**Kick-off memo: 10-inch heavy-duty pipe wrench**

Plumbers and maintenance fitters buying from hardware stores need an adjustable pipe wrench for threaded steel pipe. They carry it all day, use it in ditches and plant rooms, and often have only one hand free. We plan 50,000 a year.

**What it must do**
- Grip steel pipe from 1/8 inch (10.3 mm outside) to 1 1/4 inch (42.4 mm).
- Be set by the thumb of the holding hand, and keep its setting in use.
- Bite when the handle is pulled and slip when it is pushed back, without resetting, whichever way up it is held.
- Let the user take out the moving jaw without tools, for cleaning or replacement.

**Loads and life**
- Hard use is a 500 N hand pull about 200 mm from the pipe. It must last 50,000 such pulls.
- The trade standard's proof test for this size is 880 N·m on a 25 mm steel bar, with the handle loaded 160 mm from the bar's centre. Nothing may break.
- The standard also asks for teeth of at least 52 HRC.
- It must survive a 2 m drop onto concrete.

**Size and mass**
- No more than 0.9 kg.
- No longer than 320 mm at any working setting, so that it fits the usual tool tray.

**Surroundings**
- Rain, mud, pipe dope and cutting oil. Grit must not lock the adjustment.

**Cost**
- The target is 8 euros ex works, packed. Every extra piece, machining set-up and heat treatment has to earn its place.

Processes and suppliers are open. Please bring a layout with the load path worked out from the pipe to the hand, and say plainly which targets are at risk.

# The design

**1. What the proof bar does to the jaws**

Hard use is 500 N × 0.2 m = 100 N·m. The proof test is nearly nine times that, so it sizes the strong parts.

- On a 25 mm bar, 880 N·m drags each jaw with 880 / 0.025 = 35 kN, the hook forward and the heel rearward.
- The bar also forces the jaws apart. I estimate 30 kN, still to be tested.
- Together that is about 45 kN on the hook. I take 50 kN on the heel.
- The handle sees 880 / 0.16 = 5.5 kN.

**2. One body, with the hook floating in it**

The hook must rock to bite. One way is a separate collar hung on a pivot pin. That pin could see 45 kN; at 400 MPa in double shear it needs 56 mm², or 8.5 mm diameter, plus bosses and another large piece.

Instead, the housing is part of the handle and the hook's flat shank floats in a passage through it. The hook rocks 4° forward and 2° back about the place where the nut bears. The jaw faces open at 9.5° in the middle position and 5.5° at full bite. This saves the collar and pin, which serves the price.

**3. A cast beam within 0.9 kg**

The handle is ductile iron. Grey iron is too brittle for the drop. Cast aluminium would crush where the heel jaw bears (section 7). A steel forging would need the shank passage machined; in a casting, one core makes it.

The grip is an I-beam about 22 mm deep with a 5 mm web. Filling its two channels, about 12 mm wide, 14 mm deep together and 160 mm long, would add 27 cm³, or 190 g. The wrench would then weigh about 0.97 kg instead of 0.78 kg. At the nut window, the proof load bends the handle with 5.5 kN × 100 mm = 550 N·m. The stress there is still to be worked out, and the iron's grade chosen to carry it and the keel's pressure (section 7).

**4. Ending the wedge before it breaks the hook**

If the hook could rock on, the clamping force would keep rising. At 4° forward, the shank therefore presses a hard steel plate flat onto a land in the passage's front wall, about 30 mm above the nut. A second land at the throat supports the plate's lower end.

With the 25 mm bar in the mouth, the drag acts about 66 mm above the nut and the clamping force 24 mm in front of the shank's axis. The upper land then carries up to (35 × 66 − 30 × 24) / 30.5 = about 52 kN. It has about 4.4 mm of flat under an 8 mm plate: 52 kN / 35 mm² = 1,490 MPa. The iron will dent there at proof load. A dent spreads the load but lets the hook rock further, so this stays open: the dent's depth must be worked out before release, and the land enlarged if the hook could wedge on. First samples must show that nothing breaks.

The hook is 42CrMo4, hardened through to 48 HRC. In the proof test its neck is estimated at 1,080 MPa nominal and its thread at 1,190 MPa, against a yield of about 1,380 MPa.

**5. Keeping the hook centred, any way up**

A coil spring behind the shank, used alone, would push the hook toward its forward stop, with little travel left to bite. A spring in front, used alone, would push it toward the back stop, with little travel left to slip. So two springs oppose each other.

- A 0.8 mm spring-steel guide wraps the shank. A tongue cut from its front plate pushes the shank rearward.
- A coil spring pushes the guide's rear pad forward: about 9.5 N/mm × 1.4 mm of compression = 13 N.

The tongue lies in a relief between the two lands, so the bite cannot crush it flat. The same plate is guide, spring and hard stop face.

The coil must also carry the hook when it hangs rearward. Fully open, the hook weighs on it with about 2 N × 60 mm = 120 N·mm about the nut. The coil acts 16.5 mm above the nut, and at the back stop it is squeezed 0.6 mm further. I allow for 0.7 mm less compression and a 15% lower rate.

- Wire of 0.8 mm, at 5.6 N/mm, would then give 0.85 × 5.6 × 1.3 × 16.5 = about 100 N·mm. The hook would sink onto its back stop. The wrench might fail to slip when pushed back and, with no spring pressing the hook onto the pipe, let go under a hard pull.
- Wire of 0.9 mm, at 9.5 N/mm, gives about 170 N·mm, so I use that.

The hook therefore rests about 1° forward of the middle. The tongue still keeps it off the forward stop: there its estimated 18 N, 26 mm above the nut, give 470 N·mm against 120 N·mm from the hook's weight and at most about 170 N·mm from the coil.

**6. A setting the thumb can move and the pipe cannot**

The shank's two narrow edges carry a 19 mm trapezoidal thread of 4 mm pitch. Full adjustment is 50 mm, or 12.5 turns; a 2 mm pitch would take 25. The lead angle is atan(4 / (π × 17)) = 4.3°, below the friction angle of oiled steel, about 6°. Friction on the nut's end face adds to that, so the nut stays put.

The nut is 24 mm across and 14 mm wide, in a 15 mm window open to the thumb at the rear. The window is tilted 3° toward the biting shank. The last degree is taken by the thread's 0.4 mm backlash, so the loaded nut can lie flat. The interrupted thread also lets grit fall out.

**7. Hard teeth on a soft body**

Iron teeth would not last, so the heel jaw is a separate 42CrMo4 forging. Held by its 4 mm pin alone, it would put 35 kN on 25 mm² of double shear, or 1,400 MPa, and the pin would fail.

A keel 8 mm wide and 9.7 mm deep therefore bears on the round end of a slot: 35 kN / (8 × 9.2 mm) = about 480 MPa. The keel has 0.1 mm to move before it bears and the pin has 0.15 mm, so the keel bears first.

Both rows have a 2.7 mm pitch. Heel teeth lean forward and hook teeth rearward, each against the pipe's drag.

**Making 50,000 a year**

- **Handle:** sand-cast flat, parted in its middle plane, with 2° draft and one core. Seat, slot, pin bosses and nut window are milled and the pin hole drilled; then it is painted.
- **Hook jaw:** drop-forged with 6° draft, thread turned, tumbled, teeth broached, hardened, teeth hardened again by induction, blackened.
- **Heel jaw:** drop-forged, seat and keel milled, hole drilled, tumbled, teeth broached, hardened, blackened.
- **Nut:** C45 bar, turned, knurled and threaded, then hardened, tumbled and blackened.
- **Guide spring:** stamped and bent from one strip, tumbled, blackened.
- **Heel pin:** cold-headed from soft C10C wire.
- **Coil spring:** coiled cold from 0.9 mm wire, 6.5 mm outside, with 4 active coils, then stress-relieved. No finished parts are bought.

**Putting it together**

1. Lay the heel jaw on its seat, keel in the slot.
2. Push in the pin and form its second head.
3. Pass the coil spring down the passage into its pocket.
4. Slide the guide down the front wall, its pad passing in front of the coil, and press its strap into the side recess.
5. Hold the nut in its window.
6. Lower the shank through the guide and turn the nut to draw it in.
7. Oil the thread; check travel, return and bite.

**Check against the brief**

- **Pipe 10.3 to 42.4 mm:** met. The smallest pipe needs about 6 of the 16 mm of closing from the middle setting, the largest about 25 of the 34 mm of opening beyond it. In the last few millimetres the rounded tail leaves the nut only partly filled, so that is reserve, not working range.
- **Thumb setting that holds:** met, by the open window and the 4.3° lead.
- **Bite and slip, any way up:** to be tested. With the hook fully open and the tolerances at their worst, the coil spring still exceeds the hook's own weight by an estimated 1.4 times, so the hook stays off its back stop. At the opposite tolerances, with the hook hanging forward, only about 1° of rocking is left to bite; first samples must show that this is enough. If not, the coil's free length needs a closer tolerance.
- **Jaw out without tools:** met; it screws out.
- **50,000 hard pulls:** to be tested. Estimates are 400,000 pulls for the shank's last thread groove and 100,000 full strokes for the tongue.
- **880 N·m proof:** to be tested on first samples. Besides the dented land, I expect local yielding at the hook's inner corner, its last thread groove and a corner of the nut window; a sum must first show that it stays local.
- **Teeth of 52 HRC:** not shown yet. The heel jaw is set at 53 and the hook's teeth at 54, which leaves only 1 and 2 HRC for the scatter of hardening. That must be measured, and the tempering changed if any tooth falls below 52. One hardening cannot serve both the hook's teeth and its bent, notched shank: at 48 HRC throughout, the teeth would be too soft. They are therefore hardened again by induction, about 2 mm deep, at added cost. The 880 N·m test must show that this leaves the hook's inner corner strong enough.
- **2 m drop:** to be tested.
- **0.9 kg:** met, about 0.78 kg.
- **320 mm:** met, 284 mm at the widest setting.
- **Rain, mud, pipe dope, cutting oil and grit:** to be tested. Paint, blackening, oil and the open thread serve it.
- **8 euros:** not costed; pieces, set-ups, heat treatments and packing must be priced before release. The one-core casting and the floating hook serve it; the hook's second hardening counts against it.

design.py (build123d, millimetres) builds the pieces and their assembly, and ends with product, the parts list, where each made piece names the folder of its shop programs. Its other words: bodies: what moves as one, the first standing still; joins: how the copies of a body hold; joints: a tree, each at 0 in the pose drawn; flexible: thin and springy; stops: copies that meet at the end of a range; couples: gears, screws, belts and cables; springs: their two ends; order: each copy with the way it comes from, and how far; show: about six seconds of the product at work; set: formed after fitting; comes_out: pulls right out; slack: loose by nature, but captive; bends: pressed aside as the other moves; yearly: how many are made in a year; spec: the ratings, loads, sizes and flows of such a product; turn: leaves its place by turning.

FILE: design.py
from functools import cache
from math import ceil, copysign, cos, radians, sin, tan

from build123d import *


# Handle: x from its end, y from its centre line toward the mouth, z from the parting. Corners are (x, y, radius).
END_R, CAST_DRAFT, EDGE_R = 11, 2, 3
OUTLINE = [(0, 11.2, 10.9), (0, -11.2, 10.9), (55, -10.8, 900),  # end and rear flange
           (134.3, -11.2, 12), (152, -25, 7), (160.8, -25, 4), (160.5, -14, 3), (174.8, -14, 3),  # lugs and nut window
           (175.4, -38.4, 6), (190.7, -50.3, 9), (205.7, -42, 11), (211.7, -5, 10), (209, 14.4, 3.6),  # hump, and stock on the seat
           (186, 12.7, 200), (130, 11.5, 900), (45, 10.1, 600)]  # front flange
# Half thickness along the casting: x, at the front flange, at the rear flange
CROWN = [(-5, 7, 7), (20, 7.1, 7.1), (60, 8, 8.1), (100, 9.2, 9.5), (140, 10.5, 11.5), (165, 11.2, 12.6), (180, 11.4, 12.9), (198, 11.4, 12.8), (220, 11.1, 12)]
HUMP_DROP = 7
# The I-beam's channel: x, rear lip, front lip, height of the floor
CHANNEL = [(END_R, -8.3, 8.3, 2.5), (30, -8.2, 7.9, 2.5), (60, -8, 7.6, 2.5), (100, -8.2, 8.1, 2.5), (140, -8.3, 9, 2.5),
           (165, -8.3, 9.5, 2.8), (180, -8.2, 9.8, 4.3), (190, -8, 10.1, 6.7), (200, -8, 10.5, 10.4)]
# The housing's sunken side: y, height of the floor at the rib and at the band
SIDE = [(0, 5.5, 10.4), (-5, 7.1, 10.8), (-11, 10.5, 11.5), (-17, 11.8, 11.9), (-25, 11.9, 11.9), (-33, 11.9, 11.9), (-42, 11.9, 11.9)]
RIB_X, BAND_X, LIP = 178.6, 203, 5
BAND = [(193.9, 12.5, 2.5), (202.2, -42.5, 1.6), (205, -41, 1.6), (211.1, -5, 10), (208.5, 13.6, 2.5)]
BAND_Z = 12.7
HANG_X, HANG_L, HANG_W = 14.5, 14, 8

# Both jaws
FORGE_DRAFT, STOCK = 6, 1
JAW_T = 20
TOOTH_PITCH, TOOTH_LEAN, TOOTH_ROOT, BROACH_DEPTH = 2.7, 30, 0.5, 30

# Heel jaw and its seat: x out of the seat, y toward the front, from the seat's front corner
SEAT_ANGLE = 8
SEAT = Pos(206.7, 14) * Rot(0, 0, SEAT_ANGLE)
HEEL_FRONT, HEEL_REAR, HEEL_H = 0.6, -26.4, 6.3
HEEL_ROW, HEEL_TEETH = Pos(HEEL_H, -28), 11
PIN_AT, HEAD_D, HEAD_H = (-5, -8.7), 5.5, 1.4
PIN_D, PIN_HOLE, KEEL_HOLE = 4, 4.1, 4.2  # the keel bears before the pin does
SLOT_T, SLOT_DEPTH, SLOT_END, SLOT_CHAMFER = 8.2, 10.5, -14, 0.5  # its round end is a shoulder, square to the seat
KEEL_T, KEEL_DEPTH, KEEL_FRONT, KEEL_ROOT = 8, 9.7, -0.5, 0.5

# Hook jaw, nut and springs: x along the shank from the nut's upper face, y toward the front
SHANK_ANGLE = -1.5
SHANK = Pos(174.7, -25.5) * Rot(0, 0, SHANK_ANGLE)
THREAD_D, PITCH, THREAD_DEPTH, THREAD_ROOT, FLANK = 19, 4, 2, 1.6, 15
THREAD_FILLET = 0.5  # in both corners of the hardened shank's root
TAIL, BORDER_FROM, BORDER_TO, BORDER_W, BORDER_H = -48.4, -44.6, 42.4, 14, 0.4
SHANK_T, THREAD_END, SHANK_END = 11.5, 20, 34.5
PANEL_FROM, PANEL_TO, PANEL_W, PANEL_DEPTH = -41, 38.5, 7, 1.2
HOOK_ROW, HOOK_TEETH = Pos(56.7, 41.7) * Rot(0, 0, 180), 10
PAD, PAD_BLEND = [(54.7, 7.6, 4.2), (63.3, 7.6, 4.2), (63.3, 40.6, 4.5), (54.7, 40.6, 2.8)], 2.5
# Sections of the hook's neck and head: inner point, outer point, half thickness near each
HEAD = [((26, 9.1), (26, -9.3), 5, 5), ((35, 9.1), (35, -9.3), 5, 5), ((44, 9.1), (45, -9.2), 5.2, 5.2), ((50.5, 9.8), (55, -8.5), 6, 5.8),
        ((54, 11.5), (63.5, -6.2), 7.7, 5.5), ((55.8, 13.5), (71.8, 0.8), 8.8, 4.8), ((56.6, 17), (75.1, 13.5), 7.7, 4.4), ((57, 24), (73.4, 24.4), 6.7, 4),
        ((57, 31), (69.8, 31.6), 6.2, 3.7), ((57, 36), (65.7, 37), 5.8, 3.8), ((57, 38.8), (61.6, 39.5), 5.3, 4.2)]
NUT_D, NUT_W, NUT_CHAMFER = 24, 14, 1
NUT_BORE, NUT_THREAD_D = 15.75, 19.5  # its crests clear the shank's fillets, so that the flanks bear
WINDOW_FROM, WINDOW_TO, WINDOW_Y, WINDOW_R, WINDOW_TILT = -14.25, 0.75, 12.4, 3, 3
WINDOW = SHANK * Rot(0, 0, WINDOW_TILT)  # square to the biting shank, so that the loaded nut lies flat
GROOVE_W, GROOVE_DEPTH = 3, 0.5
KNURL_STARTS, KNURL_PITCH, KNURL_DEPTH, KNURL_ROOT = 40, NUT_W / 8, 0.4, 0.2
CLOSE, OPEN = 16, 34  # travel to shut, and until the tail is level with the nut; it screws right out at about 45
ROCK_FORWARD, ROCK_BACK = 4, 2
PIVOT_Y = 7
PASSAGE_T = 12.5
PASSAGE = [(-1.5, 13.6, 3), (-45, 12.5, 3), (-45, -11.4, 3), (0, -10.2, 50), (50, -10.9, 3),  # lug gap and rear wall
           (50, 14.4, 3), (36, 14, 3), (33, 12.8, 2), (28, 12.45, 1.5),  # the shoulder's land, parallel to the biting shank
           (27.1, 12.8, 2), (8, 12.8, 3), (4.8, 10.85, 2), (0.9, 10.55, 1.2)]  # relief for the tongue, and the throat's land
STRIP_T, STRIP_R, GUIDE_Y = 0.8, 3.2, THREAD_D / 2 + 0.1
STRAP_X, STRAP_W, STRAP_Z, STRAP_SLOPE, STRAP_END = 16.5, 9, 6.7, 3, 3.5
PLATE_FROM, PLATE_TO, PLATE_W, WAIST_W, WAIST_L = 1.2, 33, 8, 6.4, 3.5
SWELL_FROM, SWELL_W = 4.5, 9  # the borders swell round the tongue's reliefs
PLATE_FOOT = [(PLATE_FROM, PLATE_W / 2), (SWELL_FROM, SWELL_W / 2), (STRAP_X - STRAP_W / 2 - WAIST_L, SWELL_W / 2)]
FREE_EDGE = [*PLATE_FOOT, (STRAP_X - STRAP_W / 2, PLATE_W / 2), (PLATE_TO, PLATE_W / 2)]
PLATE_EDGE = [*PLATE_FOOT, (STRAP_X - STRAP_W / 2, WAIST_W / 2),
              (STRAP_X + STRAP_W / 2, WAIST_W / 2), (STRAP_X + STRAP_W / 2 + WAIST_L, PLATE_W / 2), (PLATE_TO, PLATE_W / 2)]
TONGUE_ROOT, TONGUE_L, TONGUE_W, TONGUE_TIP, TONGUE_ANGLE, TONGUE_FREE = 5.5, 21, 4, 1.2, 6.6, 1.5  # 4 N in the middle position, 18 N in the bite
TAPER_FROM, TAPER_TO = TONGUE_ROOT + 1, TONGUE_ROOT + 15
TONGUE_EDGE = [(TONGUE_ROOT, TONGUE_W / 2), (TAPER_FROM, TONGUE_W / 2), (TAPER_TO, TONGUE_TIP / 2), (TONGUE_ROOT + TONGUE_L, TONGUE_TIP / 2)]
RELIEF_FROM, RELIEF_W, RELIEF_R = 4, 1.2, 0.55  # each side of the lance ends in a rounded relief
RELIEF = [(TAPER_FROM, TONGUE_W / 2, 0), (TAPER_FROM, TONGUE_W / 2 + RELIEF_W, RELIEF_R), (RELIEF_FROM, TONGUE_W / 2 + RELIEF_W, RELIEF_R), (RELIEF_FROM, TONGUE_W / 2, RELIEF_R)]
LANCE, SHEAR_GAP = [(x, -z) for x, z in TONGUE_EDGE] + TONGUE_EDGE[::-1], 0.08  # the tongue is cut free down to its root
PLATE_LIP, UPPER_EAR, LOWER_EAR, EAR_W, LIP_R = (2.2, 15), (2.9, 30), (1.7, 10), 4.8, 0.6  # length and angle of the flares that lead the thread in
RECESS = [(-5.5, -11.2, 1.5), (6.1, -11.2, 1.5), (5.2, 12.3, 1.5), (-5.2, 12.3, 1.5)]  # about the strap's middle
RECESS_Z, POCKET_D = 7.9, 7.5
WELL, WELL_Z = (-7.8, -12.7, 10, -5), 5.6  # two corners of the pad's well, about the strap's middle
COIL_D, COIL_WIRE, COIL_FITTED, COIL_FREE, COIL_TURNS = 6.5, 0.9, 7.5, 8.9, 4  # 9.5 N/mm, 13 N as fitted: it carries the open hook's weight
COIL = SHANK * Pos(STRAP_X, -GUIDE_Y - STRIP_T - COIL_FITTED) * Rot(-90, 0, 0)

LAID = Pos(0, 0, 7) * Rot(0.92, -1.98, 0)


def outline(corners):
    """A face from corners (x, y, radius)."""
    with BuildSketch() as sketch:
        with BuildLine():
            FilletPolyline([c[:2] for c in corners], radius=[c[2] for c in corners], close=True)
        make_face()
    return sketch.face()


def box_corners(x0, y0, x1, y1, radius):
    return [(x0, y0, radius), (x1, y0, radius), (x1, y1, radius), (x0, y1, radius)]


def top_edges(part):
    return part.faces().sort_by(Axis.Z)[-1].edges()


def drafted(corners, height, angle, radius=0):
    """A block on the parting, with drafted walls and its top edges rounded."""
    with BuildPart() as block:
        extrude(outline(corners), height, dir=(0, 0, 1))
        draft(block.faces().sort_by(Axis.Z)[1:-1], Plane.XY, angle)
        if radius:
            fillet(top_edges(block), radius)
    return block.part


def whole(half):
    """Both sides of the parting."""
    return half + half.mirror(Plane.XY)


def crown(x):
    """The casting's half thickness at x, on the front and the rear flange."""
    a, b = next((a, b) for a, b in zip(CROWN, CROWN[1:]) if x <= b[0])
    return [u + (v - u) * (x - a[0]) / (b[0] - a[0]) for u, v in zip(a[1:], b[1:])]


def crown_section(x, front, rear):
    """The casting's side across x: nearly flat, and falling away over the hump."""
    top = Edge.make_bezier((20, front), (5, front), (-5, rear), (-20, rear), (-33, rear), (-42, rear), (-54, rear - HUMP_DROP * x / CROWN[-1][0]))
    return Plane.YZ.offset(x) * Face(Wire([top, *Wire.make_polygon([top @ 0, (20, -1), (-54, -1), top @ 1], close=False).edges()]))


def trough(plane, *lips):
    """The section of a recess between two rounded lips (place, top, floor)."""
    a, b = [Edge.make_bezier((u, top + 0.3), (u + 3.2 * side, top - 0.2), (u + 1.8 * side, floor), (u + LIP * side, floor)) for (u, top, floor), side in zip(lips, (1, -1))]
    lid = Wire.make_polygon([a @ 0, (lips[0][0], 16), (lips[1][0], 16), b @ 0], close=False)
    return plane * Face(Wire([a, Edge.make_line(a @ 1, b @ 1), b, *lid.edges()]))


def head_section(inner, outer, thick, thin):
    """Half a section of the hook's neck or head, standing on the parting."""
    a, b = Vector(inner), Vector(outer)
    span, lean = (b - a).length, tan(radians(FORGE_DRAFT))
    points = [(0, 0), (lean * thick, thick), (0, 1.25 * thick), (0.45 * span, thick), (0.5 * span, 0.75 * thin), (span, 1.25 * thin), (span - lean * thin, thin), (span, 0)]
    top = Edge.make_bezier(*[a + (b - a) * (u / span) + Vector(0, 0, z) for u, z in points])
    return Face(Wire([top, Edge.make_line(b, a)]))


def tooth_gaps(count):
    """The broach's section, for a row of teeth whose tips lie on the y axis, point to +x and lean to +y; it runs out in a wide radius."""
    lean, end = radians(TOOTH_LEAN), count * TOOTH_PITCH
    riser = TOOTH_PITCH * sin(lean)
    row = [corner for k in range(count) for corner in ((0, k * TOOTH_PITCH, 0), (-riser * cos(lean), k * TOOTH_PITCH + riser * sin(lean), TOOTH_ROOT))]
    return outline([(BROACH_DEPTH, 0, 0), *row, (1.8, end + 1.8 / tan(lean), 4), (6, end + 4.3, 0), (BROACH_DEPTH, end + 4.3, 0)])


def keel_section(width):
    """The keel or its slot on the seat: round at the rear and open to the front."""
    with BuildSketch(Plane.YZ) as section:
        SlotCenterToCenter(-2 * SLOT_END, width)
    return section.sketch


def tab(length, angle, width):
    """A tab of the flat spring, which starts along x and is bent toward y."""
    with BuildPart() as bent:
        with BuildSketch():
            with BuildLine():
                root = JernArc((0, 0), (1, 0), STRIP_R + STRIP_T / 2, angle)
                PolarLine(root @ 1, length - root.length, angle)
            trace(line_width=STRIP_T)
        extrude(amount=width / 2, both=True)
        fillet(bent.faces().sort_by(Axis.X)[-1].edges().sort_by(SortBy.LENGTH)[:2], LIP_R)
    return bent.part


def thread_groove(root_r, mouth_r, end, length, radius=0):
    """The turns of a right-handed trapezoidal groove about x, which ends on the +z side at x = end."""
    root, mouth = THREAD_ROOT / 2, THREAD_ROOT / 2 + abs(mouth_r - root_r) * tan(radians(FLANK))
    section = Plane.XZ * outline([(root_r, -root, radius), (mouth_r, -mouth, 0), (mouth_r, mouth, 0), (root_r, root, radius)])
    turn = Solid.sweep(section, Wire([Edge.make_helix(PITCH, PITCH, root_r)]), is_frenet=True)
    return [Plane((end - (k + 1) * PITCH, 0, 0), x_dir=(0, 0, 1), z_dir=(1, 0, 0)) * turn for k in range(ceil(length / PITCH))]


@cache
def handle_casting():
    """The handle's outside as cast, above the parting."""
    channel = [trough(Plane.YZ.offset(x), (a, (crown(x)[0] + 3 * crown(x)[1]) / 4, floor), (b, crown(x)[0], floor)) for x, a, b, floor in CHANNEL]
    side = [trough(Plane.XZ.offset(-y), (RIB_X, crown(RIB_X)[1] - 0.1, a), (BAND_X - y * tan(radians(SEAT_ANGLE)), BAND_Z, b)) for y, a, b in SIDE]
    band_top = outline([(20, 0, 0), (20, BAND_Z, 0), (-35, BAND_Z, 25), (-46, BAND_Z / 2, 0), (-46, 0, 0)])
    with BuildPart() as band:
        add(Pos(0, 0, BAND_Z - 6) * drafted(BAND, 7, 6))
        extrude(Plane.YZ * band_top, CROWN[-1][0], dir=(1, 0, 0), mode=Mode.INTERSECT)
        fillet([e for e in band.edges() if e.bounding_box().min.Z > BAND_Z - 5.5], 1)
    with BuildPart() as half:
        add(drafted(OUTLINE, 14, CAST_DRAFT))
        loft([crown_section(*row) for row in CROWN], mode=Mode.INTERSECT)
        fillet(top_edges(half), EDGE_R)
        loft(channel, mode=Mode.SUBTRACT)
        revolve(channel[0].split(Plane.XZ, Keep.BOTTOM), Axis((END_R, 0, 0), (0, 0, 1)), 180, mode=Mode.SUBTRACT)
        loft(side, mode=Mode.SUBTRACT)
        add(band.part)
        with BuildSketch():
            with Locations((HANG_X, 0)):
                SlotOverall(HANG_L, HANG_W)
        extrude(amount=6, taper=-8, mode=Mode.SUBTRACT)
    return half.part


@cache
def handle_core():
    # The passage, with the strap's recess, the pad's well and the coil spring's pocket
    with BuildPart() as core:
        add(SHANK * whole(drafted(PASSAGE, PASSAGE_T / 2, 1, 1.5)))
        with Locations(SHANK * Pos(STRAP_X, 0)):
            add(drafted(RECESS, RECESS_Z, CAST_DRAFT, 1).mirror(Plane.XY))
            add(whole(drafted(box_corners(*WELL, 1.5), WELL_Z, CAST_DRAFT, 1)))
        with Locations(COIL):
            Cylinder(POCKET_D / 2, COIL_FITTED, align=(Align.CENTER, Align.CENTER, Align.MIN))
    return core.part


def make_handle():
    with BuildPart() as handle:
        add(whole(handle_casting()))
        add(handle_core(), mode=Mode.SUBTRACT)
        with Locations(SEAT):  # heel seat
            Box(10, 60, 30, align=(Align.MIN, Align.CENTER, Align.CENTER), mode=Mode.SUBTRACT)
        extrude(SEAT * keel_section(SLOT_T), -SLOT_DEPTH, mode=Mode.SUBTRACT)  # keel slot
        extrude(SEAT * keel_section(SLOT_T + 2 * SLOT_CHAMFER), -SLOT_CHAMFER, taper=45, mode=Mode.SUBTRACT)
        with Locations(SEAT * Pos(*PIN_AT)):
            Hole(PIN_HOLE / 2)
        extrude(WINDOW * outline(box_corners(WINDOW_FROM, -NUT_D, WINDOW_TO, WINDOW_Y, WINDOW_R)), NUT_D, both=True, mode=Mode.SUBTRACT)  # nut window
    return handle.part


@cache
def hook_forging():
    """The hook jaw as forged, above the parting."""
    r = THREAD_D / 2 + STOCK + 0.2
    edge = [(TAIL, -r, r - 0.1), (SHANK_END - 6, -r, 10), (SHANK_END, -BORDER_W / 2 - 1.5, 4)]
    with BuildPart() as half:
        loft([head_section(*row) for row in HEAD])
        add(drafted(PAD, JAW_T / 2, FORGE_DRAFT, 1))
        fillet([e for e in half.edges(Select.NEW) if e.bounding_box().max.Z > 1], PAD_BLEND)
        add(drafted(edge + [(x, -y, radius) for x, y, radius in reversed(edge)], SHANK_T / 2 - BORDER_H, FORGE_DRAFT, EDGE_R))
        with BuildSketch(Plane.XY.offset(SHANK_T / 2)):  # raised border
            with Locations(((BORDER_FROM + BORDER_TO) / 2, 0)):
                SlotOverall(BORDER_TO - BORDER_FROM, BORDER_W - 1)
        extrude(amount=-2, taper=-25)
        with BuildSketch(Plane.XY.offset(SHANK_T / 2)):
            with Locations(((PANEL_FROM + PANEL_TO) / 2, 0)):
                SlotOverall(PANEL_TO - PANEL_FROM, PANEL_W)
        extrude(amount=-PANEL_DEPTH, taper=25, mode=Mode.SUBTRACT)
    return half.part


def make_hook_jaw():
    with BuildPart() as hook:
        add(whole(hook_forging()))
        with BuildSketch(Plane.YZ.offset(TAIL)):  # the edges are turned to the thread's diameter
            Circle(THREAD_D)
            Circle(THREAD_D / 2, mode=Mode.SUBTRACT)
        extrude(amount=SHANK_END - TAIL, mode=Mode.SUBTRACT)
        add(thread_groove(THREAD_D / 2 - THREAD_DEPTH, THREAD_D / 2 + 0.3, THREAD_END, THREAD_END - TAIL, THREAD_FILLET), mode=Mode.SUBTRACT)
        extrude(HOOK_ROW * tooth_gaps(HOOK_TEETH), JAW_T, both=True, mode=Mode.SUBTRACT)
    return hook.part


@cache
def heel_forging():
    """The heel jaw as forged, above the parting."""
    rear = SLOT_END - KEEL_T / 2 - 1.5 * STOCK
    with BuildPart() as half:
        add(drafted(box_corners(-2 * STOCK, HEEL_REAR, HEEL_H + 2 * STOCK, HEEL_FRONT, 2), JAW_T / 2, FORGE_DRAFT, 0.8))
        add(drafted([(3, KEEL_FRONT, 2), (-KEEL_DEPTH, KEEL_FRONT, 2), (-KEEL_DEPTH, rear, 2.5), (3, rear - 5, 2)], KEEL_T / 2 + STOCK, FORGE_DRAFT, 1.5))
    return half.part


def make_heel_jaw():
    with BuildPart() as heel:
        Box(2 * HEEL_H, 80, 2 * JAW_T, align=(Align.MIN, Align.CENTER, Align.CENTER))
        extrude(keel_section(KEEL_T), -SLOT_DEPTH)  # the keel takes the pipe's drag
        fillet(heel.faces().filter_by(Plane.YZ).sort_by(Axis.X)[1].inner_wires()[0].edges(), KEEL_ROOT)
        add(whole(heel_forging()), mode=Mode.INTERSECT)
        with Locations(PIN_AT):
            Hole(KEEL_HOLE / 2)
        extrude(HEEL_ROW * tooth_gaps(HEEL_TEETH), JAW_T, both=True, mode=Mode.SUBTRACT)
    return heel.part


def make_heel_pin():
    with BuildPart() as half:
        with BuildSketch(Plane.XZ):
            with BuildLine():
                Polyline((0, BAND_Z + HEAD_H), (0, 0), (PIN_D / 2, 0), (PIN_D / 2, BAND_Z), (HEAD_D / 2, BAND_Z))
                TangentArc((0, BAND_Z + HEAD_H), (HEAD_D / 2, BAND_Z), tangent=(1, 0))
            make_face()
        revolve(axis=Axis.Z)
    return whole(half.part)


def make_nut():
    r, bore, end, c, sunk = NUT_D / 2, NUT_BORE / 2, NUT_W / 2, NUT_CHAMFER, 0.05
    with BuildPart() as diamond:
        with BuildSketch():
            RegularPolygon((KNURL_PITCH - KNURL_ROOT) / 2 + sunk, 4)
        extrude(amount=KNURL_DEPTH + sunk - 0.01)
        draft(diamond.faces().sort_by(Axis.Z)[1:-1], Plane.XY, 35)
    places = [Pos(0, 0, row * KNURL_PITCH / 2) * Rot(0, 0, (k + (row + 1) / 2) * 360 / KNURL_STARTS) for row in range(2, 8) for k in range(KNURL_STARTS)]
    with BuildPart() as band:  # half of the diamond-knurled rim, from the middle of the groove
        Cylinder(r - KNURL_DEPTH, NUT_W + c)
        with Locations(places):
            add(Plane.YZ.offset(r - KNURL_DEPTH - sunk) * diamond.part)
        with BuildSketch(Plane.XZ):
            Polygon((r - c, 0), (r - GROOVE_DEPTH, 0), (r - GROOVE_DEPTH, GROOVE_W / 2), (r, GROOVE_W / 2 + GROOVE_DEPTH), (r + c, end / 2), (r, end - c), (r - c, end), align=None)
        revolve(axis=Axis.Z, mode=Mode.INTERSECT)
    with BuildPart() as nut:
        with BuildSketch(Plane.YZ):
            Circle(r - c)
            Circle(bore, mode=Mode.SUBTRACT)
        extrude(amount=-NUT_W)
        chamfer(nut.edges().filter_by(GeomType.CIRCLE).sort_by(SortBy.RADIUS)[:2], c)
        add(thread_groove(NUT_THREAD_D / 2, bore - 0.3, THREAD_END % PITCH + 1.5 * PITCH, NUT_W + 2 * PITCH), mode=Mode.SUBTRACT)
        add(Pos(-end, 0) * Rot(0, 90, 0) * whole(band.part))
    return nut.part

def make_flat_spring():
    y, t = GUIDE_Y + STRIP_T / 2, STRIP_T
    with BuildPart() as tongue:  # lanced, and tapered so that it bends evenly
        add(Pos(TONGUE_ROOT, y) * tab(TONGUE_L, TONGUE_ANGLE, TONGUE_W))
        with BuildSketch(Plane.XZ):
            Polygon(*LANCE, align=None)
        extrude(amount=-2 * y, mode=Mode.INTERSECT)
    with BuildPart() as spring:
        with BuildSketch(Plane.XZ.offset(-y)) as plate:  # its hard borders lie between the thread and the two lands of iron
            Polygon(*[(x, -z) for x, z in PLATE_EDGE], *FREE_EDGE[::-1], align=None)
            fillet(plate.vertices().group_by(Axis.X)[0], 1)
            Polygon(*[(x, z + copysign(SHEAR_GAP, z)) for x, z in LANCE], align=None, mode=Mode.SUBTRACT)
            add([outline([(x, side * z, r) for x, z, r in RELIEF]) for side in (1, -1)], mode=Mode.SUBTRACT)
        extrude(amount=t / 2, both=True)
        add(tongue.part)
        with BuildSketch(Plane.YZ.offset(STRAP_X)):  # strap, whose ridge lodges in the recess, and pad for the coil spring
            with BuildLine():
                ridge = STRAP_Z + y * tan(radians(STRAP_SLOPE))
                FilletPolyline((y, -WAIST_W / 2), (y, -STRAP_Z), (0, -ridge), (-y, -STRAP_Z), (-y, STRAP_END), radius=STRIP_R + t / 2)
            trace(line_width=t)
        extrude(amount=STRAP_W / 2, both=True)
        fillet(spring.edges().filter_by(Axis.Y).group_by(Axis.Y)[0].group_by(Axis.Z)[-1], LIP_R)
        add(Pos(PLATE_TO, y) * tab(*PLATE_LIP, PLATE_W))
        add(Pos(STRAP_X + STRAP_W / 2, -y) * Rot(180, 0, 0) * tab(*UPPER_EAR, EAR_W))  # the coil sits between the two ears
        add(Pos(STRAP_X - STRAP_W / 2, -y) * Rot(0, 0, 180) * tab(*LOWER_EAR, EAR_W))
    return spring.part


def make_coil_spring():
    with BuildPart() as coil:
        with BuildSketch():
            Circle(COIL_D / 2)
            Circle(COIL_D / 2 - COIL_WIRE, mode=Mode.SUBTRACT)
        extrude(amount=COIL_FITTED)
    return coil.part


def at(place, x=0, y=0, z=0):
    """A point of that frame, in the product."""
    return list((LAID * place * Pos(x, y, z)).position)


def way(place, x=0, y=0, z=0):
    """A direction of that frame, in the product."""
    return list(Vector(at(place, x, y, z)) - Vector(at(place)))


if __name__ == "__main__":
    assembly = Compound(children=[
        LAID * make_handle(),  # Handle-1
        LAID * SEAT * make_heel_jaw(),  # Heel jaw-1
        LAID * SEAT * Pos(*PIN_AT) * make_heel_pin(),  # Heel pin-1
        LAID * COIL * make_coil_spring(),  # Coil spring-1
        LAID * SHANK * make_flat_spring(),  # Flat spring-1
        LAID * SHANK * make_nut(),  # Nut-1
        LAID * SHANK * make_hook_jaw(),  # Hook jaw-1
    ])

product = {
    "name": "Pipe wrench, 10 inch",
    "yearly": 50000,
    "pieces": {
        "Handle": {"folder": "handle", "material": "ductile iron", "finish": "#b02c14 paint"},
        "Heel jaw": {"folder": "heel_jaw", "material": "alloy steel 42CrMo4", "finish": "blackened steel"},
        "Heel pin": {"folder": "heel_pin", "material": "cold-heading steel C10C", "finish": "blackened steel", "set": True},
        "Coil spring": {"folder": "coil_spring", "material": "spring steel", "finish": "blackened steel"},
        "Flat spring": {"folder": "flat_spring", "material": "spring steel", "finish": "blackened steel", "flexible": True},
        "Nut": {"folder": "nut", "material": "steel C45", "finish": "blackened steel"},
        "Hook jaw": {"folder": "hook_jaw", "material": "alloy steel 42CrMo4", "finish": "blackened steel"},
    },
    "bodies": {"frame": ["Handle-1", "Heel jaw-1", "Heel pin-1"], "guide": ["Flat spring-1"], "nut": ["Nut-1"], "hook": ["Hook jaw-1"]},
    "joins": [["Heel pin-1", "Handle-1", "stake"]],
    "joints": [
        {"name": "rock", "type": "hinge", "on": "frame", "moves": "guide", "at": at(SHANK, 0, PIVOT_Y), "axis": way(SHANK, z=1), "range": [-ROCK_BACK, ROCK_FORWARD],
         "slack": True},  # it has no pin: the hook floats in the passage, and the nut keeps it captive
        {"name": "nut", "type": "hinge", "on": "guide", "moves": "nut", "at": at(SHANK), "axis": way(SHANK, -1), "range": [-CLOSE * 360 / PITCH, OPEN * 360 / PITCH]},
        {"name": "jaw", "type": "slide", "on": "guide", "moves": "hook", "at": at(SHANK), "axis": way(SHANK, 1), "range": [-CLOSE, OPEN], "comes_out": True},
    ],
    "couples": [{"follows": "jaw", "drive": "nut", "ratio": PITCH / 360, "between": ["Hook jaw-1", "Nut-1"]}],
    "stops": [{"joint": "jaw", "at": -CLOSE, "between": ["Hook jaw-1", "Heel jaw-1"]},
              {"joint": "rock", "at": ROCK_FORWARD, "between": ["Flat spring-1", "Handle-1"]},
              {"joint": "rock", "at": -ROCK_BACK, "between": ["Hook jaw-1", "Handle-1"]}],
    "bends": [["Flat spring-1", "Handle-1"]],
    "springs": [{"copy": "Coil spring-1", "from": ["frame", at(COIL)], "to": ["guide", at(COIL, z=COIL_FITTED)]}],
    "order": [
        {"put": ["Handle-1"]},
        {"put": ["Heel jaw-1"], "from": way(SEAT, 1), "travel": 20},
        {"put": ["Heel pin-1"], "from": way(SEAT, z=1), "travel": 30},
        {"put": ["Coil spring-1"], "path": [way(SHANK, y=12), way(SHANK, 30)]},
        # Slid down the front wall, the pad passes above the free coil; then the tongue presses it onto the coil, and the strap goes into its recess
        {"put": ["Flat spring-1"], "turn": {"at": at(SHANK, STRAP_X, PIVOT_Y), "axis": way(SHANK, z=1), "angle": 1.5},
         "path": [way(SHANK, z=1.45), way(SHANK, 2, 0.45), way(SHANK, 2, 0.35), way(SHANK, 3, 1), way(SHANK, 38, -1.2)]},
        {"put": ["Nut-1"], "from": way(SHANK, y=-1), "travel": 40},
        {"put": ["Hook jaw-1"], "from": way(SHANK, 1), "travel": 90},  # the nut, held in its window, is turned to draw the shank in
    ],
    "show": [{"move": {"nut": 7 * 360}, "seconds": 2}, {"move": {"nut": 0}, "seconds": 2},
             *({"move": {"rock": angle}, "seconds": 0.5} for angle in (ROCK_FORWARD, -ROCK_BACK, ROCK_FORWARD, 0))],
    "spec": {"size": [250, 64, None], "grams": 780,
             "work": [{"drive": "nut", "by": "finger", "out": "jaw", "travel": CLOSE + OPEN}],
             # Proof test: 880 N m on a 25 mm bar, with the handle loaded 160 mm from it. The teeth have sunk in and the hook lies on the shoulder,
             # which ends the wedging: the bar clamps with about 30 kN, and drags the hook forward with 34 kN and the heel rearward with 36 kN
             "loads": [{"on": "Handle-1", "newtons": 5500, "way": way(Pos(), y=1), "at": at(Pos(), 68, -11)},
                       {"on": "Hook jaw-1", "newtons": 45000, "way": way(SHANK, 0.66, 0.75), "at": at(SHANK, HOOK_ROW.position.X, 24)},
                       {"on": "Heel jaw-1", "newtons": 50000, "way": way(SEAT, -0.68, -0.73), "at": at(SEAT, HEEL_H, -16)}]},
}
